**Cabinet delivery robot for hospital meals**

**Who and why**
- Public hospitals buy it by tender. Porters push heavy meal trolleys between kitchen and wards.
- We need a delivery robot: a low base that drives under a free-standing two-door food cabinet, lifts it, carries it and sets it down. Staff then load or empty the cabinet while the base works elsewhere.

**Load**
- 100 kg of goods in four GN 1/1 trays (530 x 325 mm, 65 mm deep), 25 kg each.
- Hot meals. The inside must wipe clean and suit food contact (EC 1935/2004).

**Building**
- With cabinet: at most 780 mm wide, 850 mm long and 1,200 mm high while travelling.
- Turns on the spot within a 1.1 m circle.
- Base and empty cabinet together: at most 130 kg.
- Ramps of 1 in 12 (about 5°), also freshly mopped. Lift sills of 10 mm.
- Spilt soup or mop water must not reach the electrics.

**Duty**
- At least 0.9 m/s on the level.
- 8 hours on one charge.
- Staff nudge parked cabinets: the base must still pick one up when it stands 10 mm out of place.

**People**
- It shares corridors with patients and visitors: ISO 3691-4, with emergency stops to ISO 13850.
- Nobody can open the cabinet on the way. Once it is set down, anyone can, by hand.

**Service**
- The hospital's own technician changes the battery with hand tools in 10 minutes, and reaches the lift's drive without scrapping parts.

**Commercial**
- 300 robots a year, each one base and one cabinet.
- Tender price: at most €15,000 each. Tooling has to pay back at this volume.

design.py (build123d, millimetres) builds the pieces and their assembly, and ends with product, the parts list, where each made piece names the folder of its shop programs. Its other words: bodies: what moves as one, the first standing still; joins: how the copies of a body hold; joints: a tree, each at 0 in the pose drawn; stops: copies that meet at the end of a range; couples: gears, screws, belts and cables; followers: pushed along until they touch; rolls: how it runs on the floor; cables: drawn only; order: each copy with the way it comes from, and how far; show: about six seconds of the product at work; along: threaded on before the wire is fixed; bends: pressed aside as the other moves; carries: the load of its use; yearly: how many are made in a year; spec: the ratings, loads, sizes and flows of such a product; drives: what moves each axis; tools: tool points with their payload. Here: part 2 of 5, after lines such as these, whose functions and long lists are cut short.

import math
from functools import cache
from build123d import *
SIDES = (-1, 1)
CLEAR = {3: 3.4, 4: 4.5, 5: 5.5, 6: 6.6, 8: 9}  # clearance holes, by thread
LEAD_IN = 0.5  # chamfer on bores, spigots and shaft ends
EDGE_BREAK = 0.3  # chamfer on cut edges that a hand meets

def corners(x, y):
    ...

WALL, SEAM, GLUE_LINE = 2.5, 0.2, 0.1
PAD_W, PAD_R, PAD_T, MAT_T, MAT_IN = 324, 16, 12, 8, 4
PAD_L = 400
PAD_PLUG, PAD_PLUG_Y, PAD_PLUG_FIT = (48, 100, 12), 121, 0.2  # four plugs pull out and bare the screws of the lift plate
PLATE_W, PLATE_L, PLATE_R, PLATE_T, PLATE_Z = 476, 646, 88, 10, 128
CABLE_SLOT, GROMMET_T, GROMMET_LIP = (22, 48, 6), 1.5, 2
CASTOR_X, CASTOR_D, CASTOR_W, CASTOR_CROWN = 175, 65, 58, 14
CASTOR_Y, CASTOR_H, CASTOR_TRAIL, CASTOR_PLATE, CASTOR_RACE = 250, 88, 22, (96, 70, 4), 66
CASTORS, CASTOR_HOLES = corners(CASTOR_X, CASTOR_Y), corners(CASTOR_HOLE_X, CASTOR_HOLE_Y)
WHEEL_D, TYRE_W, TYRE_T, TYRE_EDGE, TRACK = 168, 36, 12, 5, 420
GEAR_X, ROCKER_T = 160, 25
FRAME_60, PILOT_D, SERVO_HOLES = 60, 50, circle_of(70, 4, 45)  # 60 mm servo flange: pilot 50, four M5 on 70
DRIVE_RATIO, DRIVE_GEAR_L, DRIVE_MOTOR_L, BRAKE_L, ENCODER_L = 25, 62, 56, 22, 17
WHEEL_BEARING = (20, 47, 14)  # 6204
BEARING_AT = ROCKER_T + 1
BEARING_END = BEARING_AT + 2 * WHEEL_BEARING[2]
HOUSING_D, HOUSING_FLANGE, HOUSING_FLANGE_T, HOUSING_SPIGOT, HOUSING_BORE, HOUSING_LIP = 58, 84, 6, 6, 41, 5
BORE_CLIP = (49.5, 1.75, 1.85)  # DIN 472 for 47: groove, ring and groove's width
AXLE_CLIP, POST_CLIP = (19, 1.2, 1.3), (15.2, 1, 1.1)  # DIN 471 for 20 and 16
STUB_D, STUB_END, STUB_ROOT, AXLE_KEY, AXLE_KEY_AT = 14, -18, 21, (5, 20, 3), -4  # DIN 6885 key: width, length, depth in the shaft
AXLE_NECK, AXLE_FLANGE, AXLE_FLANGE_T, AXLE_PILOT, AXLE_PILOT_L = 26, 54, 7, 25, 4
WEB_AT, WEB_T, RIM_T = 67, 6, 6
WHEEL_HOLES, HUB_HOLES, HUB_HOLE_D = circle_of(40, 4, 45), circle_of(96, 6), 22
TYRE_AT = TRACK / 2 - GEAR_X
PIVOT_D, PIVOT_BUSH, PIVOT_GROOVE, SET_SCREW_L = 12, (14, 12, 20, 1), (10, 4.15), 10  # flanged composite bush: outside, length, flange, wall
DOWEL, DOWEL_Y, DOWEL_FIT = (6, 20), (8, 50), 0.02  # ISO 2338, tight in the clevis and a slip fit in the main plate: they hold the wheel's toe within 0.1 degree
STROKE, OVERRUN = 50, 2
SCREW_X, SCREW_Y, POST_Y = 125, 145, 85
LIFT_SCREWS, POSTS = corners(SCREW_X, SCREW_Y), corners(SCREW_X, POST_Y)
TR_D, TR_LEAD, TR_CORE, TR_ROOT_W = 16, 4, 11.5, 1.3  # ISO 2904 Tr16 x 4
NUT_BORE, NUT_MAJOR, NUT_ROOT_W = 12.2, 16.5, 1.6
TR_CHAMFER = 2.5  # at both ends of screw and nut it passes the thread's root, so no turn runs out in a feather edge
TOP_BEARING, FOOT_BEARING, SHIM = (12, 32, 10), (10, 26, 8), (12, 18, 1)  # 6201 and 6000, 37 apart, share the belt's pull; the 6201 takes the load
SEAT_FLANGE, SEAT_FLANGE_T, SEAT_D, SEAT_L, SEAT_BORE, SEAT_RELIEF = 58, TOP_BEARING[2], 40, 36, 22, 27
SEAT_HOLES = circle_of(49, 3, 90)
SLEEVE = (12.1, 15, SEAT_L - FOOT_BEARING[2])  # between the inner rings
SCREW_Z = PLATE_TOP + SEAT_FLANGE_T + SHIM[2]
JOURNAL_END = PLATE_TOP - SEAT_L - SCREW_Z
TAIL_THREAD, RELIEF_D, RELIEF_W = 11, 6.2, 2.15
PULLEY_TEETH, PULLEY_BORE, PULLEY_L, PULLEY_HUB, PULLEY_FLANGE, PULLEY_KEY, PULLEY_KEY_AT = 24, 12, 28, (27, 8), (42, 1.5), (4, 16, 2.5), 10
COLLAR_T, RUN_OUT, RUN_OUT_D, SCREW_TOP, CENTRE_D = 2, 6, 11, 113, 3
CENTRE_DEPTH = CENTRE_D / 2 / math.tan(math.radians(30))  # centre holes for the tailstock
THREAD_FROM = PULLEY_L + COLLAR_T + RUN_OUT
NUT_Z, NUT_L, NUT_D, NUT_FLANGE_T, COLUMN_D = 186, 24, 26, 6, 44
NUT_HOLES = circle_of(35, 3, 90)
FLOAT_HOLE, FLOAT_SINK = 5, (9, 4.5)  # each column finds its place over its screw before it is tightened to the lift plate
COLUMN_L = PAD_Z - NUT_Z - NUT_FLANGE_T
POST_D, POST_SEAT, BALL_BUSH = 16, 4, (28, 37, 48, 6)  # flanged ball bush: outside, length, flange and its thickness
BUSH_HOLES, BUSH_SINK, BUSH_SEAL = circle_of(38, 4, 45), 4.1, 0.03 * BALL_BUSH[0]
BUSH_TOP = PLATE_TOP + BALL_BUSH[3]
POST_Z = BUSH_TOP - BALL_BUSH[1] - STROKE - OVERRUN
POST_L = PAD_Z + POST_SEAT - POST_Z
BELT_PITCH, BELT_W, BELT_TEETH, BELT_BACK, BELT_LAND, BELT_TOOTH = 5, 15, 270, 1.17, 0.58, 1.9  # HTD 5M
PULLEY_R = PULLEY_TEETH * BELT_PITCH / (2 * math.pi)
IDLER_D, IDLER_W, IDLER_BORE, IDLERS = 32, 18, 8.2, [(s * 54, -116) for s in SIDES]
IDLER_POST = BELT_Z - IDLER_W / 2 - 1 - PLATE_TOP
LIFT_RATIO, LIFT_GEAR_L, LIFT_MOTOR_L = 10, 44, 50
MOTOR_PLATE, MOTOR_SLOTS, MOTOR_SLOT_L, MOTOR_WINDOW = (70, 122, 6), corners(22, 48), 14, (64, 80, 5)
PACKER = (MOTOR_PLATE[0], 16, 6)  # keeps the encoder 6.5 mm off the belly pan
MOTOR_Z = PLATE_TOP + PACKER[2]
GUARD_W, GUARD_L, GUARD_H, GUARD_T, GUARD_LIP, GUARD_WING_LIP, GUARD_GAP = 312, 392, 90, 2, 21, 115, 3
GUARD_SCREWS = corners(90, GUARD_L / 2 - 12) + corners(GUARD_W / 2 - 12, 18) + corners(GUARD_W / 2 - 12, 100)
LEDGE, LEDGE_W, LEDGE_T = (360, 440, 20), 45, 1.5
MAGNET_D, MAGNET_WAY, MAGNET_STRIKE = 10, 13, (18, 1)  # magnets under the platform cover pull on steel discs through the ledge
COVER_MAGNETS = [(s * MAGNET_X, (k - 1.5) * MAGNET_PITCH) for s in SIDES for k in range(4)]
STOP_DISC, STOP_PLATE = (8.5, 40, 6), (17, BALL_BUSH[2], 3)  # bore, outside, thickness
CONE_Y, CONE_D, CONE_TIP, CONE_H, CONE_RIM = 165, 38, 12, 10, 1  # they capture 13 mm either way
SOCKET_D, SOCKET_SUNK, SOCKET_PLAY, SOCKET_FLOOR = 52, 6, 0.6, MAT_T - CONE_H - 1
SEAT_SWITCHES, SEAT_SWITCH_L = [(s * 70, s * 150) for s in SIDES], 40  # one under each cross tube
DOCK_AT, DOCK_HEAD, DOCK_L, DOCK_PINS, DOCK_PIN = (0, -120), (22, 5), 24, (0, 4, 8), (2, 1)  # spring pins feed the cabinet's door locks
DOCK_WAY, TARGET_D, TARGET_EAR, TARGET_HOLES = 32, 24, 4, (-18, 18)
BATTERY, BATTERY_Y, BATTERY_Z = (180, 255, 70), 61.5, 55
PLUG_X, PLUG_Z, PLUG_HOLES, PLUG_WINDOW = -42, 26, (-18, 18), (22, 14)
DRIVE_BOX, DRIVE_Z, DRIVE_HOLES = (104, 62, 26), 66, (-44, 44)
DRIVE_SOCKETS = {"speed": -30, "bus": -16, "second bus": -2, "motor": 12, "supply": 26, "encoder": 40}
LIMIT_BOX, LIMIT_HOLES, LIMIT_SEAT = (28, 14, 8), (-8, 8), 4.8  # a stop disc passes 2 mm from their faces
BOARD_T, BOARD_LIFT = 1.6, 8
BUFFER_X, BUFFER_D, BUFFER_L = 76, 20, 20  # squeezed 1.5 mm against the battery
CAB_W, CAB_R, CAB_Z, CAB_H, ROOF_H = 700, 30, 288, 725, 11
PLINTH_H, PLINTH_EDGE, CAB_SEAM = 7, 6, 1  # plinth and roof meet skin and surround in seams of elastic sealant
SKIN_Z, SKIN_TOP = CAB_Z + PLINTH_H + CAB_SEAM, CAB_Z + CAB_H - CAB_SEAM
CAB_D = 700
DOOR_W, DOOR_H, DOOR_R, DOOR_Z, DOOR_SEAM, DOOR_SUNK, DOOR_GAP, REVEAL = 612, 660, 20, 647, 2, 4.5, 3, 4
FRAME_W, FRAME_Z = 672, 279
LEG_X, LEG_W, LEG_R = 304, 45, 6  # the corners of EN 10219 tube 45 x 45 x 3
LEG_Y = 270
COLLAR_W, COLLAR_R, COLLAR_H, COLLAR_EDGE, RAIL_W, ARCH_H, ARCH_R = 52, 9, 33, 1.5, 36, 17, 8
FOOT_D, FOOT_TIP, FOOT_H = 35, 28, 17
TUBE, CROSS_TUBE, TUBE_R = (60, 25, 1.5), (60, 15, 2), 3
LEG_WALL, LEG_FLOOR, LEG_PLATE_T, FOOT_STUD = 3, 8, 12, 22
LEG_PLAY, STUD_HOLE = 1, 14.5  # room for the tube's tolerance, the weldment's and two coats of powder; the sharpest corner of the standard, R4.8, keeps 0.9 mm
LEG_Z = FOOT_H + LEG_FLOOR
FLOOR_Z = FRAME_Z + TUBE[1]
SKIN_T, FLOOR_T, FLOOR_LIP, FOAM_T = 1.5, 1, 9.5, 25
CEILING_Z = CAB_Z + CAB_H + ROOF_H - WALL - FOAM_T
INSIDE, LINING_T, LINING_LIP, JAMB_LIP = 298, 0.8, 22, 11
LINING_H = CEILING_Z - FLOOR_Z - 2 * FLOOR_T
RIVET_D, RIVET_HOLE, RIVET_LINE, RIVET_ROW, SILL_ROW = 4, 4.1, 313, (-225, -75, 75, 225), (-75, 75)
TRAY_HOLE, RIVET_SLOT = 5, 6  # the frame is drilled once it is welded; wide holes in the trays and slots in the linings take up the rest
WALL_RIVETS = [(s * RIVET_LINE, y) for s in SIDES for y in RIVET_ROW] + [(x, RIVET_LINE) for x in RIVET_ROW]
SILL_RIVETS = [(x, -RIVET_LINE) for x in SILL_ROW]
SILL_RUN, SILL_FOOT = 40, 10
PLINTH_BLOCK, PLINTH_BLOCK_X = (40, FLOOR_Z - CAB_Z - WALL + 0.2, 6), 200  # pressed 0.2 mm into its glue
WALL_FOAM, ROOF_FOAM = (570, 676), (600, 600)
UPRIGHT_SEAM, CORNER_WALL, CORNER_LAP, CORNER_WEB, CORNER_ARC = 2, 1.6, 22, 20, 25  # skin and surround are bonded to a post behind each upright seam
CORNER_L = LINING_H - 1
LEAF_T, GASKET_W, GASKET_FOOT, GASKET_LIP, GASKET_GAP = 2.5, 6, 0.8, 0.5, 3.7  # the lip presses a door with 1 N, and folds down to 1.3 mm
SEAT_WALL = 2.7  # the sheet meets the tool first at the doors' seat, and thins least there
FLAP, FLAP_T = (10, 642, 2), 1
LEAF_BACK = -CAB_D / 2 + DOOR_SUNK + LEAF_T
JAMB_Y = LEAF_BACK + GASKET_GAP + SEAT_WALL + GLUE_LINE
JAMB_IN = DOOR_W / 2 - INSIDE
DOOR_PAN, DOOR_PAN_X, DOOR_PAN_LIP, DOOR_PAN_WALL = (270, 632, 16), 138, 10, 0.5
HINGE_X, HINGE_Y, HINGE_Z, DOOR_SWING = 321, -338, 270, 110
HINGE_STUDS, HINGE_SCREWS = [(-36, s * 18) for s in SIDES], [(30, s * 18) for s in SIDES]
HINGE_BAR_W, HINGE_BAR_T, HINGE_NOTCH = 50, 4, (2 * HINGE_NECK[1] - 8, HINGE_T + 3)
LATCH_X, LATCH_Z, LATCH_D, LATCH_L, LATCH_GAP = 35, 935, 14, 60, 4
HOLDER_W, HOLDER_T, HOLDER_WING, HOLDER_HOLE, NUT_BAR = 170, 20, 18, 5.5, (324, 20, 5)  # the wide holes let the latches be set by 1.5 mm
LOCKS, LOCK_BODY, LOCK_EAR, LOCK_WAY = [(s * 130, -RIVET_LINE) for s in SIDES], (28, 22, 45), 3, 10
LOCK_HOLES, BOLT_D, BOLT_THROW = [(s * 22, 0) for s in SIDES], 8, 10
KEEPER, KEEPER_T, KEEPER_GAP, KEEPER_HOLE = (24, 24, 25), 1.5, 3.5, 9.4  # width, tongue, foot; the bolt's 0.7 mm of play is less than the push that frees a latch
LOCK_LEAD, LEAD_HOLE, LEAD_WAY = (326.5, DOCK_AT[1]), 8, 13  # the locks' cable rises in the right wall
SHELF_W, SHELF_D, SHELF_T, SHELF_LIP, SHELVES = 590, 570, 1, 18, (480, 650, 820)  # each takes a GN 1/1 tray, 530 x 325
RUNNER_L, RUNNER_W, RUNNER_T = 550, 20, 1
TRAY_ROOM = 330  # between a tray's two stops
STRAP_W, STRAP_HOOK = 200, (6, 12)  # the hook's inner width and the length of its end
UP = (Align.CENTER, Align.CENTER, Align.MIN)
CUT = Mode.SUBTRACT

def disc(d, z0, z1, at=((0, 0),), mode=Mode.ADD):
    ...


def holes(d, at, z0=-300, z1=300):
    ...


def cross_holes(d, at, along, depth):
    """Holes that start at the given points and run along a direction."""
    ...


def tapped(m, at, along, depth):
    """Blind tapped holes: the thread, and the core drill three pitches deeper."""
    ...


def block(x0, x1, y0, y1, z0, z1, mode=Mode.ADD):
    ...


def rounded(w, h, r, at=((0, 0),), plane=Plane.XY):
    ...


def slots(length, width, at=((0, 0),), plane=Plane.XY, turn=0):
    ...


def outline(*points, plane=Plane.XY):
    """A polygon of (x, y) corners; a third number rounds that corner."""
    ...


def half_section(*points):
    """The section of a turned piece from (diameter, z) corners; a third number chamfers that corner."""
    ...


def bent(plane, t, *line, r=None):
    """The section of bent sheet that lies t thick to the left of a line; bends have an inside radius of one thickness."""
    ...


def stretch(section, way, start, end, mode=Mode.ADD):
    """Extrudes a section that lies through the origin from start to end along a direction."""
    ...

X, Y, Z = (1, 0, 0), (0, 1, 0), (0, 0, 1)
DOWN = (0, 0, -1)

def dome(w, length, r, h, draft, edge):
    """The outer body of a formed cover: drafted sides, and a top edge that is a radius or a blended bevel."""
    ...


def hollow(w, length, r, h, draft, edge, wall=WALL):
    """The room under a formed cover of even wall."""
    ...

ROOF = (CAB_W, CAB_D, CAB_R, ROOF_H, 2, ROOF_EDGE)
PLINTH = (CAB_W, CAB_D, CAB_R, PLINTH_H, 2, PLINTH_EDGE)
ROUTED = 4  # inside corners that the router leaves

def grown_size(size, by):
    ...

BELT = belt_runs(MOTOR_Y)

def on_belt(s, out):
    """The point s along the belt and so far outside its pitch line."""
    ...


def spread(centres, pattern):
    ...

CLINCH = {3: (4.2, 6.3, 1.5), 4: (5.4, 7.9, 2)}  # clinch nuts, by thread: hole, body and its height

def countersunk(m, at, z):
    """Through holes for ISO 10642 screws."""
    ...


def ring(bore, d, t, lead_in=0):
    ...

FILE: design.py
def make_bearing_housing():
    seat, (groove, _, width) = WHEEL_BEARING[1] - 0.01, BORE_CLIP  # K7
    start, face, end, spigot = ROCKER_T - HOUSING_SPIGOT, ROCKER_T + HOUSING_FLANGE_T, BEARING_END + HOUSING_LIP, PILOT_D - 0.03
    with BuildPart() as housing:
        revolve(half_section((HOUSING_BORE, start), (spigot, start, LEAD_IN), (spigot, ROCKER_T), (HOUSING_FLANGE, ROCKER_T), (HOUSING_FLANGE, face, LEAD_IN), (HOUSING_D, face), (HOUSING_D, end, LEAD_IN),
                             (seat, end, LEAD_IN), (seat, BEARING_END + width), (groove, BEARING_END + width), (groove, BEARING_END), (seat, BEARING_END), (seat, BEARING_AT), (HOUSING_BORE, BEARING_AT)))
        holes(CLEAR[5], SERVO_HOLES)
    return housing.part


def key_outline(key, z):
    return slots(key[1], key[0], [(0, z)], Plane.YZ, 90)


def keyway(d, key, z):
    """Cuts a DIN 6885 keyway toward +x in a shaft along z."""
    stretch(key_outline(key, z), X, d / 2 - key[2], d, CUT)


def make_axle():
    seat, (groove, _, width), stub, pilot, back = WHEEL_BEARING[0] + 0.01, AXLE_CLIP, STUB_D - 0.02, AXLE_PILOT - 0.03, WEB_AT - AXLE_FLANGE_T  # the seat is k5
    with BuildPart() as axle:
        revolve(half_section((0, STUB_END + CENTRE_DEPTH), (CENTRE_D, STUB_END), (stub, STUB_END, LEAD_IN), (stub, STUB_ROOT), (seat, STUB_ROOT, LEAD_IN), (seat, BEARING_AT - width), (groove, BEARING_AT - width), (groove, BEARING_AT), (seat, BEARING_AT),
                             (seat, BEARING_END), (AXLE_NECK, BEARING_END), (AXLE_NECK, back), (AXLE_FLANGE, back, LEAD_IN), (AXLE_FLANGE, WEB_AT), (pilot, WEB_AT), (pilot, WEB_AT + AXLE_PILOT_L, LEAD_IN), (0, WEB_AT + AXLE_PILOT_L)))
        keyway(STUB_D, AXLE_KEY, AXLE_KEY_AT)
        holes(6, WHEEL_HOLES)
    return axle.part


RIM_D = WHEEL_D - 2 * TYRE_T


def make_wheel_hub():
    start, end, inside = TYRE_AT - TYRE_W / 2, WEB_AT + WEB_T, RIM_D - 2 * RIM_T
    with BuildPart() as hub:
        revolve(half_section((inside, start, 1), (RIM_D, start), (RIM_D, end, 1), (AXLE_PILOT, end), (AXLE_PILOT, WEB_AT, 0.8), (inside, WEB_AT, 3)))
        holes(CLEAR[6], WHEEL_HOLES)
        holes(HUB_HOLE_D, HUB_HOLES)
    return hub.part


def make_tyre():
    r, half = WHEEL_D / 2, TYRE_W / 2
    with BuildPart() as tyre:
        revolve(outline((RIM_D / 2, -half), (r, -half, TYRE_EDGE), (r, half, TYRE_EDGE), (RIM_D / 2, half), plane=Plane.XZ))
    return tyre.part


# ---------------------------------------------------------------- lift


def cut_thread(root_d, open_d, root_w, z, turns):
    """Cuts a right-handed 30 degree groove, one turn at a time, from z upward."""
    mouth = root_w + abs(open_d - root_d) * math.tan(math.radians(15))
    section = outline((root_d / 2, -root_w / 2), (open_d / 2, -mouth / 2), (open_d / 2, mouth / 2), (root_d / 2, root_w / 2), plane=Plane.XZ)
    turn = sweep(section, Edge.make_helix(TR_LEAD, TR_LEAD, (root_d + open_d) / 4), is_frenet=True, mode=Mode.PRIVATE)
    for k in range(turns):
        add(turn.moved(Location((0, 0, z + k * TR_LEAD))), mode=CUT)


def make_lift_screw():
    journal, seat, step, collar = FOOT_BEARING[0] - 0.01, PULLEY_BORE - 0.01, JOURNAL_END + 0.5, PULLEY_L + COLLAR_T  # g6: the lock nut clamps inner rings, sleeve and pulley against the collar
    end, shoulder = JOURNAL_END - TAIL_THREAD, JOURNAL_END + FOOT_BEARING[2] + 1
    with BuildPart() as screw:
        revolve(half_section((0, THREAD_FROM), (TR_D, THREAD_FROM, TR_CHAMFER), (TR_D, SCREW_TOP, TR_CHAMFER), (CENTRE_D, SCREW_TOP), (0, SCREW_TOP - CENTRE_DEPTH)))
        cut_thread(TR_CORE, TR_D + 1, TR_ROOT_W, THREAD_FROM - TR_LEAD, (SCREW_TOP - THREAD_FROM) // TR_LEAD + 3)
        revolve(half_section((0, end + CENTRE_DEPTH), (CENTRE_D, end), (8, end, 0.8), (8, step - RELIEF_W), (RELIEF_D, step - RELIEF_W), (RELIEF_D, step), (journal, step, LEAD_IN), (journal, shoulder), (seat, shoulder, 0.3), (seat, PULLEY_L),
                             (TR_D, PULLEY_L), (TR_D, collar), (RUN_OUT_D, collar), (RUN_OUT_D, THREAD_FROM), (0, THREAD_FROM)))
        keyway(PULLEY_BORE, PULLEY_KEY, PULLEY_KEY_AT)
    return screw.part


NUT_PHASE = (SCREW_Z + THREAD_FROM + TR_LEAD / 2 - NUT_Z) % TR_LEAD


def make_lift_nut():
    body = NUT_D - 0.05
    with BuildPart() as nut:
        revolve(half_section((NUT_BORE, 0, TR_CHAMFER), (COLUMN_D, 0), (COLUMN_D, NUT_FLANGE_T, LEAD_IN), (body, NUT_FLANGE_T), (body, NUT_L, LEAD_IN), (NUT_BORE, NUT_L, TR_CHAMFER)))
        cut_thread(NUT_MAJOR, NUT_BORE - 0.6, NUT_ROOT_W, NUT_PHASE - TR_LEAD, NUT_L // TR_LEAD + 2)
        holes(CLEAR[4], NUT_HOLES)
    return nut.part


def make_screw_seat():
    spigot, upper, lower, roof = SEAT_D - 0.03, TOP_BEARING[1] - 0.01, FOOT_BEARING[1] - 0.01, FOOT_BEARING[2] - SEAT_L  # K7
    with BuildPart() as seat:
        revolve(half_section((lower, -SEAT_L, LEAD_IN), (spigot, -SEAT_L, LEAD_IN), (spigot, 0), (SEAT_FLANGE, 0), (SEAT_FLANGE, SEAT_FLANGE_T), (upper, SEAT_FLANGE_T, LEAD_IN), (upper, 0),
                             (SEAT_RELIEF, 0), (SEAT_RELIEF, -1), (SEAT_BORE, -1), (SEAT_BORE, roof), (lower, roof)))
        holes(CLEAR[4], SEAT_HOLES)
    return seat.part


def make_bearing_sleeve():
    return ring(*SLEEVE)


COLUMN_THREAD = 12


def make_lift_column():
    with BuildPart() as column:
        revolve(half_section((NUT_D, 0, 0.8), (COLUMN_D, 0, LEAD_IN), (COLUMN_D, COLUMN_L), (NUT_D, COLUMN_L)))
        tapped(4, [(x, y, 0) for x, y in NUT_HOLES], Z, COLUMN_THREAD)
        tapped(4, [(x, y, COLUMN_L) for x, y in NUT_HOLES], DOWN, COLUMN_THREAD)
    return column.part


POST_THREAD, POST_GROOVE = 16, BUSH_TOP + STOP_PLATE[2] + OVERRUN - POST_Z


def make_guide_post():
    groove, _, width = POST_CLIP
    with BuildPart() as post:
        revolve(half_section((0, 0), (POST_D, 0, 1), (POST_D, POST_GROOVE), (groove, POST_GROOVE), (groove, POST_GROOVE + width), (POST_D, POST_GROOVE + width), (POST_D, POST_L, 1), (0, POST_L)))
        tapped(8, [(0, 0, 0)], Z, POST_THREAD)
        tapped(8, [(0, 0, POST_L)], DOWN, POST_THREAD)
    return post.part


def make_stop_plate():
    bore, d, t = STOP_PLATE
    with BuildPart() as plate:  # lies on a ball bush's flange; the post's circlip lands on it, clear of the seal
        disc(d, 0, t)
        holes(bore, [(0, 0)])
        holes(CLEAR[4], BUSH_HOLES)
    return plate.part


def make_stop_disc():
    return ring(*STOP_DISC)  # the upper stop; being round, it works the limit switches however its post is turned


def make_motor_packer():
    w, length, t = PACKER
    with BuildPart() as packer:
        extrude(rounded(w, length, 3), amount=t)
        holes(6, [(x, 0) for x, _ in MOTOR_SLOTS[::2]])
    return packer.part


def make_motor_plate():
    w, length, t = MOTOR_PLATE
    with BuildPart() as plate:
        extrude(rounded(w, length, 6), amount=t)
        holes(PILOT_D + 0.3, [(0, 0)])
        holes(6, SERVO_HOLES)
        extrude(slots(MOTOR_SLOT_L, 6, MOTOR_SLOTS, turn=90), amount=t, mode=CUT)
    return plate.part


def make_idler_post():
    with BuildPart() as post:
        revolve(half_section((IDLER_BORE, 0), (20, 0), (20, IDLER_POST - 3), (14, IDLER_POST), (IDLER_BORE, IDLER_POST)))
    return post.part


CONES = [(0, s * CONE_Y) for s in SIDES]
SCREW_WAY, POST_SEAT_D = TR_D + 4, POST_D + 0.03
COLUMN_SCREWS = spread(LIFT_SCREWS, NUT_HOLES)
PAD_PLUGS = corners(SCREW_X, PAD_PLUG_Y)


def make_lift_plate():
    sink, depth = FLOAT_SINK
    with BuildPart() as plate:
        extrude(rounded(PAD_W, PAD_L, PAD_R), amount=PAD_T)
        holes(SCREW_WAY, LIFT_SCREWS)
        holes(SOCKET_D, CONES, PAD_T - SOCKET_SUNK, PAD_T)
        holes(POST_SEAT_D, POSTS, 0, POST_SEAT)
        holes(12, SEAT_SWITCHES + [DOCK_AT])
        holes(4, GUARD_SCREWS + CONES)
        holes(FLOAT_HOLE, COLUMN_SCREWS)
        holes(sink, COLUMN_SCREWS, PAD_T - depth, PAD_T)
        countersunk(8, POSTS, PAD_T)
    return plate.part


def make_pad():
    with BuildPart() as pad:  # self-adhesive; with its plugs it seals the lift plate's holes and screws
        extrude(rounded(PAD_W - 2 * MAT_IN, PAD_L - 2 * MAT_IN, PAD_R - MAT_IN), amount=MAT_T)
        holes(SOCKET_D + 1, CONES)
        holes(14, SEAT_SWITCHES)
        holes(DOCK_WAY, [DOCK_AT])
        extrude(rounded(*PAD_PLUG, PAD_PLUGS), amount=MAT_T, mode=CUT)
    return pad.part


def make_pad_plug():
    with BuildPart() as plug:  # without adhesive: it is pressed into the pad, and prised out with a blunt blade
        extrude(rounded(*grown_size(PAD_PLUG, PAD_PLUG_FIT)), amount=MAT_T)
    return plug.part


SOCKET_TOP, SOCKET_MOUTH = MAT_T - CONE_RIM, CONE_D + SOCKET_PLAY
SOCKET_CUP = [(SOCKET_MOUTH, SOCKET_TOP), (SOCKET_MOUTH - (SOCKET_TOP - SOCKET_FLOOR) * (CONE_D - CONE_TIP) / (CONE_H - CONE_RIM), SOCKET_FLOOR)]


def make_cone_socket():
    d = SOCKET_D - 0.1
    with BuildPart() as socket:  # z = 0 is the lift plate's top; a closed cup, whose rim stays below the rubber
        revolve(half_section((0, -SOCKET_SUNK), (d, -SOCKET_SUNK, LEAD_IN), (d, SOCKET_TOP), *SOCKET_CUP, (0, SOCKET_FLOOR)))
        countersunk(4, [(0, 0)], SOCKET_FLOOR)
    return socket.part


def make_cover_ledge():
    x, y, room = LEDGE[0] / 2 - LEDGE_W, LEDGE[1] / 2 - LEDGE_W, COLUMN_D / 2 + 2
    quarter = [(x, SCREW_Y - room, 6), (SCREW_X + room, SCREW_Y - room, 6), (SCREW_X + room, y, 6)]
    half = [(u, -v, r) for u, v, r in quarter[::-1]] + quarter
    with BuildPart() as ledge:  # carries the platform cover, and sheds what runs in beside the pad outside the deck's kerb
        extrude(rounded(*LEDGE), amount=LEDGE_T)
        stretch(outline(*half, *[(-u, -v, r) for u, v, r in half]), Z, 0, LEDGE_T, CUT)
        holes(CLEAR[4], GUARD_SCREWS)
        holes(MAGNET_WAY, COVER_MAGNETS)
    return ledge.part


def make_pinch_guard():
    x, y, t = GUARD_W / 2, GUARD_L / 2, GUARD_T
    with BuildPart() as guard:  # the rear half; it hangs from z = 0 by a flange on each of its three walls
        stretch(bent(Plane.XY, t, (x, 0.5), (x, y), (-x, y), (-x, 0.5)), Z, -GUARD_H, -3 * t)
        stretch(bent(Plane.YZ, t, (y, -3 * t), (y, 0), (y - GUARD_LIP, 0)), X, 4 * t - x, x - 4 * t)
        stretch(bent(Plane.XZ, t, (x, -3 * t), (x, 0), (x - GUARD_LIP, 0)), Y, 0.5, GUARD_WING_LIP)
        stretch(bent(Plane.XZ, t, (GUARD_LIP - x, 0), (-x, 0), (-x, -3 * t)), Y, 0.5, GUARD_WING_LIP)
        holes(CLEAR[4], GUARD_SCREWS)
    return guard.part


# ---------------------------------------------------------------- cabinet


def tube_section(w, h, wall, r, plane):
    with BuildSketch(plane) as section:
        RectangleRounded(w, h, r)
        RectangleRounded(w - 2 * wall, h - 2 * wall, r - wall, mode=CUT)
    return section.sketch


TUBE_Y = (FRAME_W - TUBE[0]) / 2
CROSS_L = FRAME_W - 2 * TUBE[0]
LEAD_IN_TUBE, LEAD_OUT_OF_TUBE = (-LOCK_LEAD[1], -TUBE[0] / 2, 0), (-LOCK_LEAD[1], LOCK_LEAD[0] - TUBE_Y)


def make_frame_tube():
    w, h, wall = TUBE
    with BuildPart() as tube:  # mitred at both ends; its long side is +y
        extrude(tube_section(w, h, wall, TUBE_R, Plane.YZ), amount=FRAME_W / 2, both=True)
        extrude(outline((-CROSS_L / 2, -w / 2), (CROSS_L / 2, -w / 2), (FRAME_W / 2, w / 2), (-FRAME_W / 2, w / 2)), amount=h, both=True, mode=Mode.INTERSECT)
        holes(RIVET_HOLE, [(x, RIVET_LINE - TUBE_Y) for x in RIVET_ROW], 0, h)
        cross_holes(LEAD_HOLE, [LEAD_IN_TUBE], Y, wall)  # the right tube passes the locks' cable; in the others these holes vent the weld
        holes(LEAD_WAY, [LEAD_OUT_OF_TUBE], h / 2 - wall - 0.1, h)
    return tube.part


ACCESS_D, TARGET_TAPS = 13, [(x, CROSS_TUBE[0] / 2, 0) for x in TARGET_HOLES]


def make_cross_tube():
    with BuildPart() as tube:
        extrude(tube_section(*CROSS_TUBE, TUBE_R, Plane.YZ), amount=CROSS_L / 2, both=True)
        holes(CLEAR[6], [(0, 0)])
        holes(ACCESS_D, [(0, 0)], 0, CROSS_TUBE[1])  # lets the cone's screw in
        cross_holes(3, TARGET_TAPS, (0, -1, 0), CROSS_TUBE[2])
    return tube.part


def make_locating_cone():
    with BuildPart() as cone:
        revolve(half_section((6, 0), (6, -CONE_H), (CONE_TIP, -CONE_H), (CONE_D, -CONE_RIM), (CONE_D, 0)))
    return cone.part


def make_leg():
    with BuildPart() as leg:
        extrude(tube_section(LEG_W, LEG_W, LEG_WALL, LEG_R, Plane.XY), amount=FRAME_Z - LEG_Z)
    return leg.part


def make_leg_plate():
    w = LEG_W - 2 * LEG_WALL - 0.2
    with BuildPart() as plate:
        extrude(rounded(w, w, LEG_R - LEG_WALL), amount=LEG_PLATE_T)
        holes(12, [(0, 0)])
    return plate.part


RAIL_LEGS = [(s * LEG_Y, 0) for s in SIDES]
ARCH_L = 2 * LEG_Y - COLLAR_W - 24


def rail_outline():
    end, start, w, waist = LEG_Y + COLLAR_W / 2, LEG_Y - COLLAR_W / 2, COLLAR_W / 2, RAIL_W / 2
    quarter = [(start - 14, waist, 20), (start + 2, w, 20), (end, w, COLLAR_R)]
    half = quarter + [(x, -y, r) for x, y, r in quarter[::-1]]
    return outline(*half, *[(-x, y, r) for x, y, r in half[::-1]])


def leg_pockets():
    return rounded(LEG_W + 2 * LEG_PLAY, LEG_W + 2 * LEG_PLAY, LEG_R, RAIL_LEGS)


def make_foot_rail():
    with BuildPart() as rail:  # two collars and the arch between them
        extrude(rail_outline(), amount=COLLAR_H, dir=Z)
        chamfer(rail.edges().group_by(Axis.Z)[-1] + rail.edges().group_by(Axis.Z)[0], COLLAR_EDGE)
        stretch(rounded(ARCH_L, 2 * ARCH_H, ARCH_R, plane=Plane.XZ), Y, -COLLAR_W, COLLAR_W, CUT)
        chamfer(rail.edges(Select.NEW), EDGE_BREAK)
        stretch(leg_pockets(), Z, LEG_FLOOR, COLLAR_H, CUT)
        chamfer([edge for wire in rail.faces().sort_by(Axis.Z)[-1].inner_wires() for edge in wire.edges()], LEAD_IN)
        holes(STUD_HOLE, RAIL_LEGS)
    return rail.part


LOCK_SCREWS = spread(LOCKS, LOCK_HOLES)


def make_floor_tray():
    t, side, rear, front = FLOOR_T, CAB_W / 2 - SKIN_T, CAB_D / 2 - SKIN_T, WALL - CAB_D / 2
    span = CAB_W / 2 - CAB_R - 4
    with BuildPart() as tray:  # flanges up it is the ceiling, flanges down the floor; z = 0 faces the goods
        extrude(rounded(2 * side - 6 * t, rear - front - 6 * t, CAB_R - 5, [(0, (rear + front) / 2)]), amount=t)
        stretch(bent(Plane.XZ, t, (-side, FLOOR_LIP), (-side, 0), (side, 0), (side, FLOOR_LIP)), Y, -span, span)
        stretch(bent(Plane.YZ, t, (front, FLOOR_LIP), (front, 0), (rear, 0), (rear, FLOOR_LIP)), X, -span, span)
        holes(TRAY_HOLE, WALL_RIVETS + SILL_RIVETS + LOCK_SCREWS)
        holes(LOCK_WAY, LOCKS)  # in the floor they lie under the sill
        holes(LEAD_HOLE, [(s * LOCK_LEAD[0], LOCK_LEAD[1]) for s in SIDES])
    return tray.part


def lining(start, end):
    """A wall of the cabinet's lining, with flanges above and below that turn away from the goods."""
    h = LINING_H / 2
    stretch(bent(Plane.YZ, LINING_T, (-h, LINING_LIP), (-h, 0), (h, 0), (h, LINING_LIP)), X, start, end)
    stretch(slots(RIVET_SLOT, RIVET_HOLE, [(x, RIVET_LINE - INSIDE) for x in RIVET_ROW], Plane.XZ), Y, -h, h, CUT)

def make_side_lining():
    t, h = LINING_T, LINING_H / 2 - 8
    with BuildPart() as wall:
        lining(JAMB_Y + 4 * t, INSIDE)
        stretch(bent(Plane.XZ, t, (JAMB_Y, JAMB_LIP), (JAMB_Y, 0), (JAMB_Y + 4 * t, 0)), Y, -h, h)
        for s in SIDES:  # the hinges' necks swing through these notches
            extrude(slots(*HINGE_NOTCH, [(HINGE_Y, s * HINGE_Z)]), amount=JAMB_LIP, mode=CUT)
            holes(CLEAR[4], [(HINGE_Y + u, s * HINGE_Z + v) for u, v in HINGE_SCREWS])
    return wall.part


def make_back_lining():
    with BuildPart() as wall:
        lining(-INSIDE - LINING_T, INSIDE + LINING_T)
    return wall.part


def make_sill():
    rise, front = DOOR_Z - DOOR_H / 2 + JAMB_IN - FLOOR_Z - FLOOR_T, JAMB_Y + GLUE_LINE
    toe = front + SILL_RUN
    with BuildPart() as sill:  # a ramp from the floor to the doorway: it covers the rivets, and a spill is wiped out over it; z = 0 is the floor
        stretch(bent(Plane.YZ, LINING_T, (front + LINING_T, 0), (front + LINING_T, rise - LINING_T), (toe, 0), (toe + SILL_FOOT, 0)), X, SEAM - INSIDE, INSIDE - SEAM)
    return sill.part


HINGE_FROM = JAMB_Y + 2.5 * LINING_T - HINGE_Y


def make_hinge_bar():
    length = INSIDE - HINGE_Y - HINGE_FROM
    with BuildPart() as bar:  # bonded behind the lining, it spreads a hinge's load over the wall; x counts from the hinge's pin
        extrude(rounded(length, HINGE_BAR_W, 2, [(HINGE_FROM + length / 2, 0)]), amount=HINGE_BAR_T)
        extrude(slots(*HINGE_NOTCH), amount=HINGE_BAR_T, mode=CUT)
        holes(CLEAR[4], HINGE_SCREWS)
    return bar.part


def make_cabinet_skin():
    x, y, front = CAB_W / 2, CAB_D / 2, CAB_R + UPRIGHT_SEAM - CAB_D / 2
    with BuildPart() as skin:
        stretch(bent(Plane.XY, SKIN_T, (x, front), (x, y), (-x, y), (-x, front), r=CAB_R - SKIN_T), Z, 0, SKIN_TOP - SKIN_Z)
    return skin.part


CORNER_AT = (CAB_W / 2 - CAB_R, CAB_R - CAB_D / 2)
CORNER_R = CAB_R - WALL - GLUE_LINE


def corner_section():
    """A lap under the skin with a web to stiffen it, and an arc under the surround; the origin is the centre of the cabinet's corner."""
    t, lap, arc = CORNER_WALL, CAB_R - SKIN_T - GLUE_LINE, math.radians(CORNER_ARC)
    step, end = UPRIGHT_SEAM, UPRIGHT_SEAM + CORNER_LAP
    outer, inner = ([(r, start), (r, -r * math.tan(arc / 2), r), (r * math.cos(arc) - math.sin(arc), -r * math.sin(arc) - math.cos(arc))] for r, start in ((CORNER_R, step), (CORNER_R - t, step + 2)))
    return outline((lap, step), (lap, end, 2), (lap - CORNER_WEB, end), (lap - CORNER_WEB, end - t), (lap - t, end - t, 1), (lap - t, step + 3), *inner, *outer[::-1])


def make_corner_post():
    with BuildPart() as post:  # the right one; upside down it is the left one
        extrude(corner_section(), amount=CORNER_L / 2, both=True)
    return post.part


def make_upright_sealant():
    with BuildPart() as bead:
        block(CORNER_R, CAB_R, 0, UPRIGHT_SEAM, 0, SKIN_TOP - SKIN_Z)
    return bead.part


def round_doors(grow, z=0):
    """The outline of both doors, grown all round."""
    return rounded(DOOR_W + 2 * grow, DOOR_H + 2 * grow, DOOR_R + grow, plane=Plane.XY.offset(z))


SURROUND_SPAN = (SKIN_Z - DOOR_Z, SKIN_TOP - DOOR_Z)
SEAT_DEPTH = DOOR_SUNK + LEAF_T + GASKET_GAP
JAMB_DRAFT, JAMB_R = 30, 4


def surround_body(wall, past=0):
    """All that lies behind the surround's face (wall 0) or behind its back; z = 0 is the front, +z the room."""
    x, r, slope = CAB_W / 2 - wall, CAB_R - wall, math.tan(math.radians(JAMB_DRAFT))
    top = DOOR_GAP + REVEAL + wall * math.tan(math.radians(45 - JAMB_DRAFT / 2))
    depth = SEAT_DEPTH + (SEAT_WALL - wall if wall else 0)
    with BuildPart() as well:  # the bevelled reveal and the doors' seat
        loft([round_doors(top + slope, 1 - wall), round_doors(top - slope * depth, -wall - depth)], ruled=True)
        fillet(well.edges().group_by(Axis.Z)[0], JAMB_R + wall)
    with BuildPart() as body:
        low = -CAB_R - past
        stretch(outline((-x, low - 1), (x, low - 1), (x, -wall, r), (-x, -wall, r), plane=Plane.XZ), Y, SURROUND_SPAN[0] - past, SURROUND_SPAN[1] + past)
        add(well.part, mode=CUT)
    return body.part


def make_surround():
    with BuildPart() as surround:
        add(surround_body(0))
        add(surround_body(WALL), mode=CUT)
        split(bisect_by=Plane.XY.offset(-CAB_R))
        extrude(round_doors(-JAMB_IN), amount=-CAB_R, mode=CUT)
    return surround.part


def make_door_gasket():
    root, tip, reach = -JAMB_IN, GASKET_W - JAMB_IN, GASKET_GAP + 0.2
    across = GASKET_LIP * math.hypot(GASKET_W, reach) / reach
    with BuildPart() as gasket:  # as it sits behind shut doors; free, the lip stands 1 mm higher
        extrude(round_doors(tip), amount=GASKET_FOOT)
        extrude(round_doors(root), amount=GASKET_FOOT, mode=CUT)
        outer, inner = (loft([round_doors(root + grow, GASKET_FOOT), round_doors(tip - across + grow, reach)], mode=Mode.PRIVATE) for grow in (across, 0))
        add(outer - inner)
    return gasket.part


def make_seam_flap():
    with BuildPart() as flap:  # one on each door; they meet edge to edge behind the seam, so either door moves alone
        extrude(rounded(*FLAP), amount=FLAP_T)
    return flap.part


def plinth_opening():
    return rounded(FRAME_W + 4, FRAME_W + 4, ROUTED)


def make_plinth():
    with BuildPart() as plinth:  # drawn bottom up
        add(dome(*PLINTH))
        add(hollow(*PLINTH), mode=CUT)
        extrude(plinth_opening(), amount=PLINTH_H, mode=CUT)
    return plinth.part


def make_plinth_block():
    w, h, t = PLINTH_BLOCK
    with BuildPart() as rubber:  # hangs the plinth under the floor, and gives as the plinth warms
        extrude(rounded(w, h, 2), amount=t)
    return rubber.part


def make_seam_sealant():
    with BuildPart() as bead:
        extrude(rounded(CAB_W, CAB_D, CAB_R), amount=CAB_SEAM)
        extrude(rounded(*grown_size((CAB_W, CAB_D, CAB_R), -SKIN_T)), amount=CAB_SEAM, mode=CUT)
    return bead.part


def make_roof():
    with BuildPart() as roof:
        add(dome(*ROOF))
        add(hollow(*ROOF), mode=CUT)
    return roof.part


def slab(size, t):
    with BuildPart() as foam:
        extrude(rounded(*size, 10), amount=t)
    return foam.part


def bar_grooves():
    return rounded(WALL_FOAM[0] + 24, HINGE_BAR_W + 2, 11, [(0, s * HINGE_Z) for s in SIDES])


def make_wall_insulation():
    with BuildPart() as foam:
        add(slab(WALL_FOAM, FOAM_T))
        stretch(bar_grooves(), Z, FOAM_T - HINGE_BAR_T, FOAM_T, CUT)
    return foam.part


def make_roof_insulation():
    return slab(ROOF_FOAM, FOAM_T)


def make_door_core():
    margin = 2 * (DOOR_PAN_LIP + DOOR_PAN_WALL + 4)
    return slab((DOOR_PAN[0] - margin, DOOR_PAN[1] - margin), DOOR_PAN[2] - DOOR_PAN_WALL)


def leaf_outline():
    x0, x1, y = DOOR_SEAM / 2, DOOR_W / 2, DOOR_H / 2
    return outline((x0, -y, 1), (x1, -y, DOOR_R), (x1, y, DOOR_R), (x0, y, 1))


def make_door_leaf():
    with BuildPart() as leaf:  # the right leaf; upside down it is the left one
        extrude(leaf_outline(), amount=LEAF_T)
        chamfer(leaf.edges().group_by(Axis.Z)[0] + leaf.edges().group_by(Axis.Z)[-1], EDGE_BREAK)
    return leaf.part


def make_door_pan():
    (w, h, depth), t = DOOR_PAN, DOOR_PAN_WALL
    x, y = w / 2 - DOOR_PAN_LIP, h / 2 - DOOR_PAN_LIP
    with BuildPart() as pan:  # z = 0 lies on the leaf; the slits at its corners are filled as it is bonded
        for plane, way, half, other in ((Plane.XZ, Y, x, y), (Plane.YZ, X, y, x)):
            side = [(half - t, depth - t), (half - t, 0), (half + DOOR_PAN_LIP, 0)]
            stretch(bent(plane, t, *[(-u, z) for u, z in side[::-1]], *side), way, 3 * t - other, other - 3 * t)
    return pan.part


KEEPER_Y, KEEPER_Z = LEAF_BACK + DOOR_PAN[2], CEILING_Z - FLOOR_T - LOCK_BODY[2] - KEEPER_GAP


def make_keeper():
    w, tongue, foot = KEEPER
    with BuildPart() as keeper:  # y = 0 lies on the door's pan, z = 0 is the top of its tongue
        stretch(bent(Plane.YZ, KEEPER_T, (tongue, 0), (0, 0), (0, -foot)), X, -w / 2, w / 2)
        fillet(keeper.edges().filter_by(Axis.Z).group_by(Axis.Y)[-1], 8)
        holes(KEEPER_HOLE, [(0, LOCKS[0][1] - KEEPER_Y)], -KEEPER_T, 0)
    return keeper.part


HOLDER_H = CEILING_Z - FLOOR_T - LATCH_Z


def make_latch_holder():
    wide, narrow, wing = HOLDER_W / 2, LATCH_X + LATCH_D, HOLDER_H - HOLDER_WING
    half = [(narrow, -LATCH_D, 10), (narrow, wing, 10), (wide, wing, 2), (wide, HOLDER_H, 0)]
    with BuildPart() as holder:  # the latches lie on y = 0
        extrude(outline(*half, *[(-x, y, r) for x, y, r in half[::-1]]), amount=HOLDER_T)
        holes(LATCH_D, [(s * LATCH_X, 0) for s in SIDES])
        cross_holes(HOLDER_HOLE, [(x, wing, HOLDER_T / 2) for x in SILL_ROW], Y, HOLDER_WING)
    return holder.part


NUT_BAR_THREADS, NUT_BAR_WAYS = [(x, 0) for x, _ in SILL_RIVETS + LOCK_SCREWS], [(x, 0) for x, _ in LOCKS]


def make_nut_bar():
    with BuildPart() as bar:  # bonded over the ceiling, it takes the screws of the latch holder and the locks
        Box(*NUT_BAR)
        holes(4, NUT_BAR_THREADS)
        holes(LOCK_WAY, NUT_BAR_WAYS)
    return bar.part


def make_runner():
    with BuildPart() as runner:  # an angle with its heel on the y axis; it also stiffens the shelves and stops the trays
        stretch(bent(Plane.XZ, RUNNER_T, (RUNNER_W, 0), (0, 0), (0, -RUNNER_W)), Y, -RUNNER_L / 2, RUNNER_L / 2)
    return runner.part


def make_shelf():
    y, t = SHELF_D / 2, SHELF_T
    with BuildPart() as shelf:  # its front lip stands up and holds back spills; its rear flange hooks over the runners' ends
        stretch(bent(Plane.YZ, t, (y, t - SHELF_LIP), (y, t), (t - y, t), (t - y, t + SHELF_LIP)), X, -SHELF_W / 2, SHELF_W / 2)
    return shelf.part


def make_floor_strap():
    t, (gap, drop), front, top = RUNNER_T, STRAP_HOOK, -TRAY_ROOM - 2 * RUNNER_T, RUNNER_W + 1.5
    with BuildPart() as strap:  # the floor's front stop: it lies under the tray, hooks over the rear stop at y = 0, and lifts out for wiping
        stretch(bent(Plane.YZ, t, (front, RUNNER_W), (front, 0), (0, 0), (0, top), (gap, top), (gap, top - drop)), X, -STRAP_W / 2, STRAP_W / 2)
    return strap.part


# ---------------------------------------------------------------- standard parts

KEY_SIZE = {3: 2.5, 4: 3, 5: 4, 6: 5, 8: 6}
CAP_HEAD = {3: 5.5, 4: 7, 5: 8.5, 6: 10, 8: 13}
NUT_FLATS = {3: 5.5, 4: 7, 5: 8, 8: 13, 12: 18}


def hexagon(flats, z):
    with BuildSketch(Plane.XY.offset(z)) as sketch:
        RegularPolygon(flats / 2, 6, major_radius=False)
    return sketch.sketch


@cache
def screw(standard, m, length):
    tip = [(0, -length), (m, -length, 0.1 * m)]
    if standard == "ISO4762":
        top, key, head = m, KEY_SIZE[m], [(m, 0), (CAP_HEAD[m], 0), (CAP_HEAD[m], m, 0.1 * m)]
    elif standard == "ISO7380":
        top, key, head = 0.55 * m, 0.63 * m, [(m, 0), (1.9 * m, 0), (1.9 * m, 0.1 * m), (1.6 * m, 0.3 * m), (0.9 * m, 0.55 * m)]
    elif standard == "ISO4026":
        top, key, head = 0, 0.5 * m, [(m, 0)]
    else:
        top, key, head = 0, 0.63 * m, [(m, -0.62 * m), (2.24 * m, 0)]
    with BuildPart() as part:
        revolve(half_section(*tip, *head, (0, top)))
        extrude(hexagon(key, top), amount=-0.4 * m, mode=CUT)
    return part.part


def make_nut(m, height, collar=0):
    flats = NUT_FLATS[m]
    with BuildPart() as nut:
        extrude(hexagon(flats, 0), amount=height)
        revolve(half_section((0, 0), (flats, 0), (1.3 * flats, 0.1 * flats), (1.3 * flats, height), (0, height)), mode=Mode.INTERSECT)
        if collar:
            disc(0.92 * flats, height, height + collar)
        holes(m, [(0, 0)])
    return nut.part


def make_clinch_nut(m):
    hole, body, height = CLINCH[m]
    with BuildPart() as nut:
        revolve(half_section((m, -0.9), (hole, -0.9), (hole, 0), (body, 0), (body, height), (m, height)))
    return nut.part


def make_grommet(halved=False):
    w, length, r = CABLE_SLOT
    with BuildPart() as grommet:
        extrude(rounded(*CABLE_SLOT), amount=PLATE_T)
        for z in (-GROMMET_T, PLATE_T):
            stretch(rounded(w + 2 * GROMMET_LIP, length + 2 * GROMMET_LIP, r + GROMMET_LIP), Z, z, z + GROMMET_T)
        stretch(rounded(w - 2 * GROMMET_T, length - 2 * GROMMET_T, r - GROMMET_T), Z, -GROMMET_T, PLATE_T + GROMMET_T, CUT)
        if halved:
            split(bisect_by=Plane.XZ)
    return grommet.part


def make_round_grommet(panel):
    bore, flange, t = 5, LEAD_HOLE + 4, 1.8
    with BuildPart() as grommet:  # the panel lies below z = 0
        revolve(half_section((bore, t), (flange, t, 0.6), (flange, 0), (LEAD_HOLE, 0), (LEAD_HOLE, -panel), (flange, -panel), (flange, -panel - t, 0.6), (bore, -panel - t)))
    return grommet.part


def make_cable_clip(d, height):
    with BuildSketch(Plane.XZ) as jaws:
        Rectangle(2.4, height, align=(Align.CENTER, Align.MIN))
        with Locations((0, height)):
            Circle(d / 2 + 1.2)
            Circle(d / 2, mode=CUT)
            Rectangle(0.7 * d, d, align=(Align.CENTER, Align.MIN), mode=CUT)
    with BuildPart() as clip:  # the cable runs along y
        extrude(rounded(8, 14, 1), amount=1.5)
        extrude(jaws.sketch, amount=3, both=True)
    return clip.part


def make_standoff():
    with BuildPart() as standoff:
        extrude(hexagon(5.5, 0), amount=BOARD_LIFT)
        disc(3, -6, 0)
        holes(3, [(0, 0)], BOARD_LIFT - 6, BOARD_LIFT)
    return standoff.part


def make_rivet(grip):
    with BuildPart() as rivet:  # as set
        revolve(half_section((2.4, 1.7), (5.4, 1.4), (8.4, 0.6), (8.4, 0), (RIVET_D, 0), (RIVET_D, -grip), (5.8, -grip), (5.8, -grip - 1.6), (4.3, -grip - 4), (2.4, -grip - 4)))
    return rivet.part


def make_weld_stud():
    with BuildPart() as stud:
        revolve(half_section((0, 0), (6.5, 0), (6.5, 0.8), (5, 0.8), (5, 12, 0.5), (0, 12)))
    return stud.part


def make_shaft_circlip(clip, lug, band, hole, gap):
    inner, across = clip[0] / 2, gap / 2 + hole
    with BuildPart() as circlip:  # sprung into its groove
        with BuildSketch() as flat:
            with Locations((0, 0.2 * band)):
                Circle(inner + 0.8 * band)
            with Locations((-across, -0.6 * inner), (across, -0.6 * inner)):
                Rectangle(2 * hole, inner + lug, align=(Align.CENTER, Align.MAX))
            Circle(inner + lug, mode=Mode.INTERSECT)
            Circle(inner, mode=CUT)
            Rectangle(gap, inner + 2 * lug, align=(Align.CENTER, Align.MAX), mode=CUT)
            fillet(flat.vertices(), 0.15 * band)
            with Locations(*[(s * across, -math.sqrt((inner + lug - hole) ** 2 - across**2)) for s in SIDES]):
                Circle(hole / 2, mode=CUT)  # for the pliers
        extrude(amount=clip[1])
    return circlip.part


def make_bore_circlip(clip, lug, band, hole, gap):
    outer, across = clip[0] / 2, gap / 2 + hole
    reach = outer - lug + hole
    turn = math.asin(across / reach)
    with BuildPart() as circlip:
        with BuildSketch() as flat:
            Circle(outer + band)
            with Locations((0, -0.2 * band)):
                Circle(outer - 0.8 * band, mode=CUT)
            with Locations(Rot(0, 0, math.degrees(turn))), Locations((-gap / 4, -outer)):
                Rectangle(2 * hole + gap / 2, 2 * lug)
            mirror(about=Plane.YZ)
            Circle(outer, mode=Mode.INTERSECT)
            Rectangle(gap, 2 * outer, align=(Align.CENTER, Align.MAX), mode=CUT)
            fillet(flat.vertices(), 0.2 * band)
            with Locations(*[(s * across, -reach * math.cos(turn)) for s in SIDES]):
                Circle(hole / 2, mode=CUT)
        extrude(amount=clip[1])
    return circlip.part


def make_key(key, edge):
    width, length, _ = key
    with BuildPart() as part:
        extrude(slots(length, width), amount=width)
        chamfer(part.edges().group_by(Axis.Z)[0] + part.edges().group_by(Axis.Z)[-1], edge)
    return part.part


def make_inner_ring(bearing):
    bore, d, w = bearing
    return ring(bore, bore + 0.32 * (d - bore), w, 0.3)


def make_outer_ring(bearing):
    bore, d, w = bearing
    return ring(bore + 0.32 * (d - bore) + 0.2, d, w, 0.3)


def make_pivot_bush():
    d, length, flange, t = PIVOT_BUSH
    with BuildPart() as bush:  # its flange seats on z = 0
        revolve(half_section((PIVOT_D, t - length), (d, t - length, 0.3), (d, 0), (flange, 0), (flange, t), (PIVOT_D, t, 0.5)))
    return bush.part


def make_dowel():
    d, length = DOWEL
    with BuildPart() as dowel:
        revolve(half_section((0, 0), (d, 0, 0.6), (d, length, 0.6), (0, length)))
    return dowel.part


def make_disc(d, t, edge):
    with BuildPart() as part:
        disc(d, 0, t)
        chamfer(part.edges().filter_by(GeomType.CIRCLE), edge)
    return part.part


def make_ball_bush():
    d, length, flange, t = BALL_BUSH
    bore, seal, end = POST_D + 0.04, 0.6 * d + 0.4 * POST_D, length - t
    with BuildPart() as bush:  # the flange lies below z = 0
        revolve(half_section((bore, end - BUSH_SEAL), (seal, end - BUSH_SEAL), (seal, end), (d, end, 0.02 * d), (d, 0), (flange, 0), (flange, -t), (seal, -t), (seal, BUSH_SEAL - t), (bore, BUSH_SEAL - t)))
        holes(CLEAR[4], BUSH_HOLES, -t, 0)
        holes(7.5, BUSH_HOLES, -t, BUSH_SINK - t)
    return bush.part


KEY_TOP = PULLEY_BORE / 2 - PULLEY_KEY[2] + PULLEY_KEY[0]
SET_SCREWS = [((KEY_TOP, 0, PULLEY_HUB[1] / 2), X), ((0, PULLEY_BORE / 2, PULLEY_HUB[1] / 2), Y)]


def make_pulley():
    (hub, hub_l), (flange, t), tip = PULLEY_HUB, PULLEY_FLANGE, PULLEY_R - BELT_LAND
    groove = outline((tip + 0.3, 1.7), (tip - 2.16, 1.45, 1.1), (tip - 2.16, -1.45, 1.1), (tip + 0.3, -1.7))
    with BuildSketch(Plane.XY.offset(hub_l)) as teeth:
        Circle(tip)
        with PolarLocations(0, PULLEY_TEETH):
            add(groove, mode=CUT)
    with BuildPart() as pulley:
        extrude(teeth.sketch, amount=PULLEY_L - hub_l)
        disc(hub, 0, hub_l)
        disc(flange, hub_l, hub_l + t)
        disc(flange, PULLEY_L - t, PULLEY_L)
        holes(PULLEY_BORE, [(0, 0)])
        block(0, KEY_TOP + 0.3, -PULLEY_KEY[0] / 2, PULLEY_KEY[0] / 2, 0, PULLEY_L, CUT)
        for (_, _, z), way in SET_SCREWS:
            cross_holes(5.06, [(0, 0, z)], way, hub)
    return pulley.part


def make_pulley_set_screws():
    with BuildPart() as screws:
        for start, way in SET_SCREWS:
            with Locations(Plane(start, z_dir=way)):
                Cylinder(2.5, 5, align=UP)
    return screws.part


def make_belt():
    tooth = [(-1.55, 0), (-0.75, BELT_TOOTH), (0.75, BELT_TOOTH), (1.55, 0)]
    inside = [on_belt((k + 0.5) * BELT_PITCH + u, -BELT_LAND - 0.04 - depth) for k in range(BELT_TEETH) for u, depth in tooth]
    with BuildLine() as back:
        s = 0
        for _, _, _, wrap, run in BELT:
            ThreePointArc(*[on_belt(s + wrap * k / 2, BELT_BACK) for k in range(3)])
            Line(on_belt(s + wrap, BELT_BACK), on_belt(s + wrap + run, BELT_BACK))
            s += wrap + run
    with BuildPart() as belt:
        extrude(Face(back.wire(), [Wire.make_polygon(inside)]), amount=BELT_W, dir=Z)
    return belt.part


def make_idler_sleeve():
    with BuildPart() as sleeve:
        revolve(half_section((8.1, 0), (13, 0), (13, 4), (15, 4), (15, IDLER_W - 2), (13, IDLER_W - 2), (13, IDLER_W + 2), (8.1, IDLER_W + 2)))
    return sleeve.part


def make_idler_roller():
    with BuildPart() as roller:
        revolve(half_section((13.2, 1), (IDLER_D - 0.04, 1, LEAD_IN), (IDLER_D - 0.04, IDLER_W + 1, LEAD_IN), (13.2, IDLER_W + 1), (13.2, IDLER_W - 1.9), (15.1, IDLER_W - 1.9), (15.1, 3.9), (13.2, 3.9)))
    return roller.part


# Gear motors: z = 0 is the mounting face, the output points to +z and the plugs to -y.
OUTPUT_D, ROTOR_D, SHAFT_D, GEAR_FLANGE_T, SOCKET_OUT = 30, 30, 10, 10, FRAME_60 / 2 + 8


def make_gearbox(length):
    with BuildPart() as box:
        disc(FRAME_60 - 2, -length, 0)
        stretch(rounded(FRAME_60, FRAME_60, 4), Z, -GEAR_FLANGE_T, 0)
        stretch(rounded(FRAME_60, FRAME_60, 4), Z, -length, GEAR_FLANGE_T - length)
        disc(PILOT_D - 0.03, 0, 3)
        holes(OUTPUT_D + 0.1, [(0, 0)], -GEAR_FLANGE_T, 3)
        holes(48, [(0, 0)], 4 - length, -GEAR_FLANGE_T)
        holes(SHAFT_D + 0.1, [(0, 0)], -length, 0)
        holes(5, SERVO_HOLES, -GEAR_FLANGE_T, 0)
    return box.part


def planet_carrier(length, nose):
    disc(OUTPUT_D, -GEAR_FLANGE_T - 0.1, nose)
    disc(47.8, 4.1 - length, -GEAR_FLANGE_T - 0.1)
    holes(SHAFT_D + 0.4, [(0, 0)], -length, 18 - length)


def make_drive_output():
    width, _, depth = AXLE_KEY
    with BuildPart() as output:  # hollow shaft 14 H7 with a DIN 6885 keyway
        planet_carrier(DRIVE_GEAR_L, 10)
        holes(STUB_D, [(0, 0)], STUB_END - 2, 10)
        block(0, STUB_D / 2 - depth + width + 0.3, -width / 2, width / 2, STUB_END, 10, CUT)
    return output.part


MOTOR_PULLEY_TOP = SCREW_Z + PULLEY_HUB[1] + PULLEY_L  # this pulley's hub points up


def make_lift_output():
    end = MOTOR_PULLEY_TOP - MOTOR_Z
    with BuildPart() as output:
        planet_carrier(LIFT_GEAR_L, end - PULLEY_L)
        disc(PULLEY_BORE - 0.02, end - PULLEY_L, end)
        keyway(PULLEY_BORE, PULLEY_KEY, end - PULLEY_KEY_AT)
    return output.part


def make_stator(length):
    with BuildPart() as stator:
        stretch(rounded(FRAME_60, FRAME_60, 12), Z, -length, 0)
        stretch(rounded(FRAME_60, FRAME_60, 4), Z, -7, 0)
        block(-9, 9, -SOCKET_OUT, 0, -length, 14 - length)  # power socket
        holes(ROTOR_D + 1, [(0, 0)], 6 - length, -8)
        holes(SHAFT_D + 0.1, [(0, 0)])
    return stator.part


def make_rotor(length, tail):
    with BuildPart() as rotor:  # its nose is the sun gear's shaft
        disc(SHAFT_D, -length - tail, 17)
        disc(ROTOR_D, 6.1 - length, -8.1)
    return rotor.part


def make_brake():
    with BuildPart() as brake:
        revolve(half_section((SHAFT_D + 0.1, 0), (56, 0), (56, -BRAKE_L, 1), (SHAFT_D + 0.1, -BRAKE_L)))
    return brake.part


def make_encoder():
    with BuildPart() as encoder:
        revolve(half_section((0, 0), (50, 0), (50, -ENCODER_L, 2), (0, -ENCODER_L)))
        block(-7, 7, -SOCKET_OUT, 0, -14, -3)  # signal socket
        holes(SHAFT_D + 0.1, [(0, 0)], -9, 0)
    return encoder.part


# Castors: z = 0 is the floor.
CASTOR_FORK_Z, CASTOR_AXLE = CASTOR_D + 5, 10


def make_castor_plate():
    w, length, t = CASTOR_PLATE
    with BuildPart() as plate:
        stretch(rounded(w, length, 6), Z, CASTOR_H - t, CASTOR_H)
        revolve(half_section((0, CASTOR_H - t), (CASTOR_RACE, CASTOR_H - t), (CASTOR_RACE, CASTOR_FORK_Z + 8), (14, CASTOR_FORK_Z + 8), (14, CASTOR_FORK_Z - 0.1), (24, CASTOR_FORK_Z - 0.1), (24, CASTOR_FORK_Z - 3), (0, CASTOR_FORK_Z - 3)))
        holes(CLEAR[6], CASTOR_HOLES)
    return plate.part


def make_castor_fork():
    x, y, z, top = CASTOR_W / 2 + 0.3, -CASTOR_TRAIL, CASTOR_D / 2, CASTOR_FORK_Z + 3
    with BuildPart() as fork:
        disc(CASTOR_RACE, CASTOR_FORK_Z, CASTOR_FORK_Z + 7.95)
        block(-x - 3, x + 3, -20, 16, CASTOR_FORK_Z, top)
        leg = outline((-20, top), (y - 11, z - 9, 7), (y + 9, z - 9, 7), (16, top - 14), (16, top), plane=Plane.YZ)
        stretch(leg, X, x, x + 3)
        stretch(leg, X, -x - 3, -x)
        with Locations(Plane((0, y, z), z_dir=X)):
            Cylinder(CASTOR_AXLE / 2, 2 * x + 8)
        holes(14.1, [(0, 0)], CASTOR_FORK_Z, CASTOR_H)
    return fork.part


def make_castor_wheel():
    r, half, bore = CASTOR_D / 2, CASTOR_W / 2, CASTOR_AXLE / 2 + 0.05
    with BuildPart() as wheel:
        revolve(outline((bore, -half), (r - 19, -half), (r, 6 - half, CASTOR_CROWN - 4), (r, half - 6, CASTOR_CROWN - 4), (r - 19, half), (bore, half), plane=Plane.XZ))
    return wheel.part


def make_foot():
    with BuildPart() as foot:
        revolve(outline((0, -FOOT_H), (FOOT_TIP / 2, -FOOT_H, 5), (FOOT_D / 2, 0), (6, 0), (6, FOOT_STUD - 1), (5, FOOT_STUD), (0, FOOT_STUD), plane=Plane.XZ))
    return foot.part


def make_battery_buffer():
    with BuildPart() as buffer:
        revolve(half_section((0, -BUFFER_L), (BUFFER_D, -BUFFER_L, 2), (BUFFER_D, 0), (6, 0), (6, -8), (0, -8)))
    return buffer.part


def make_battery():
    w, length, h = BATTERY
    with BuildPart() as battery:  # y = 0 is the end with the contacts
        stretch(rounded(w, h, 5, [(0, h / 2)], Plane.XZ), Y, 0, length)
        chamfer(battery.edges().group_by(Axis.Y)[0], 4)  # leads it in between the guides
        block(PLUG_X - 24, PLUG_X + 24, 0, 3, PLUG_Z - 10, PLUG_Z + 10, CUT)
        block(PLUG_X - 9.1, PLUG_X + 9.1, 0, 15, PLUG_Z - 5.1, PLUG_Z + 5.1, CUT)
        chamfer(battery.faces().filter_by(Axis.Y).sort_by(Axis.Y)[1].inner_wires()[0].edges(), 1)
        stretch(slots(90, 22, [(0, h / 2)], Plane.XZ), Y, length - 18, length, CUT)  # finger grip
    return battery.part


def make_battery_plug():
    with BuildPart() as plug:  # y = 0 seats on the tray's stop
        block(-24, 24, -15, 0, -11, 11)
        block(-9, 9, 0, 15, -5, 5)  # this tongue floats 1 mm in its housing
        chamfer(plug.edges().group_by(Axis.Y)[-1], 1.5)
        cross_holes(3, [(u, 0, 0) for u in PLUG_HOLES], (0, -1, 0), 8)
    return plug.part


def make_servo_drive():
    length, h, t = DRIVE_BOX
    with BuildPart() as drive:  # z = 0 is its heat plate
        extrude(rounded(length, h, 3), amount=t)
        chamfer(drive.edges().group_by(Axis.Z)[-1], 1.5)
        holes(4, [(u, 0) for u in DRIVE_HOLES], 0, 8)
        stretch(rounded(10, 20, 1, [(u, 0) for u in DRIVE_SOCKETS.values()]), Z, t - 1.5, t, CUT)
    return drive.part


def make_limit_switch():
    length, w, h = LIMIT_BOX
    with BuildPart() as switch:
        extrude(rounded(length, w, 2), amount=h)
        holes(CLEAR[3], [(u, 0) for u in LIMIT_HOLES])
        holes(6.2, [(u, 0) for u in LIMIT_HOLES], LIMIT_SEAT, h)
    return switch.part


def make_seat_switch():
    with BuildPart() as switch:  # z = 0 is its sensing face
        revolve(half_section((0, 0), (12, 0, LEAD_IN), (12, 8 - SEAT_SWITCH_L), (8, 8 - SEAT_SWITCH_L), (6, -SEAT_SWITCH_L), (0, -SEAT_SWITCH_L)))
    return switch.part
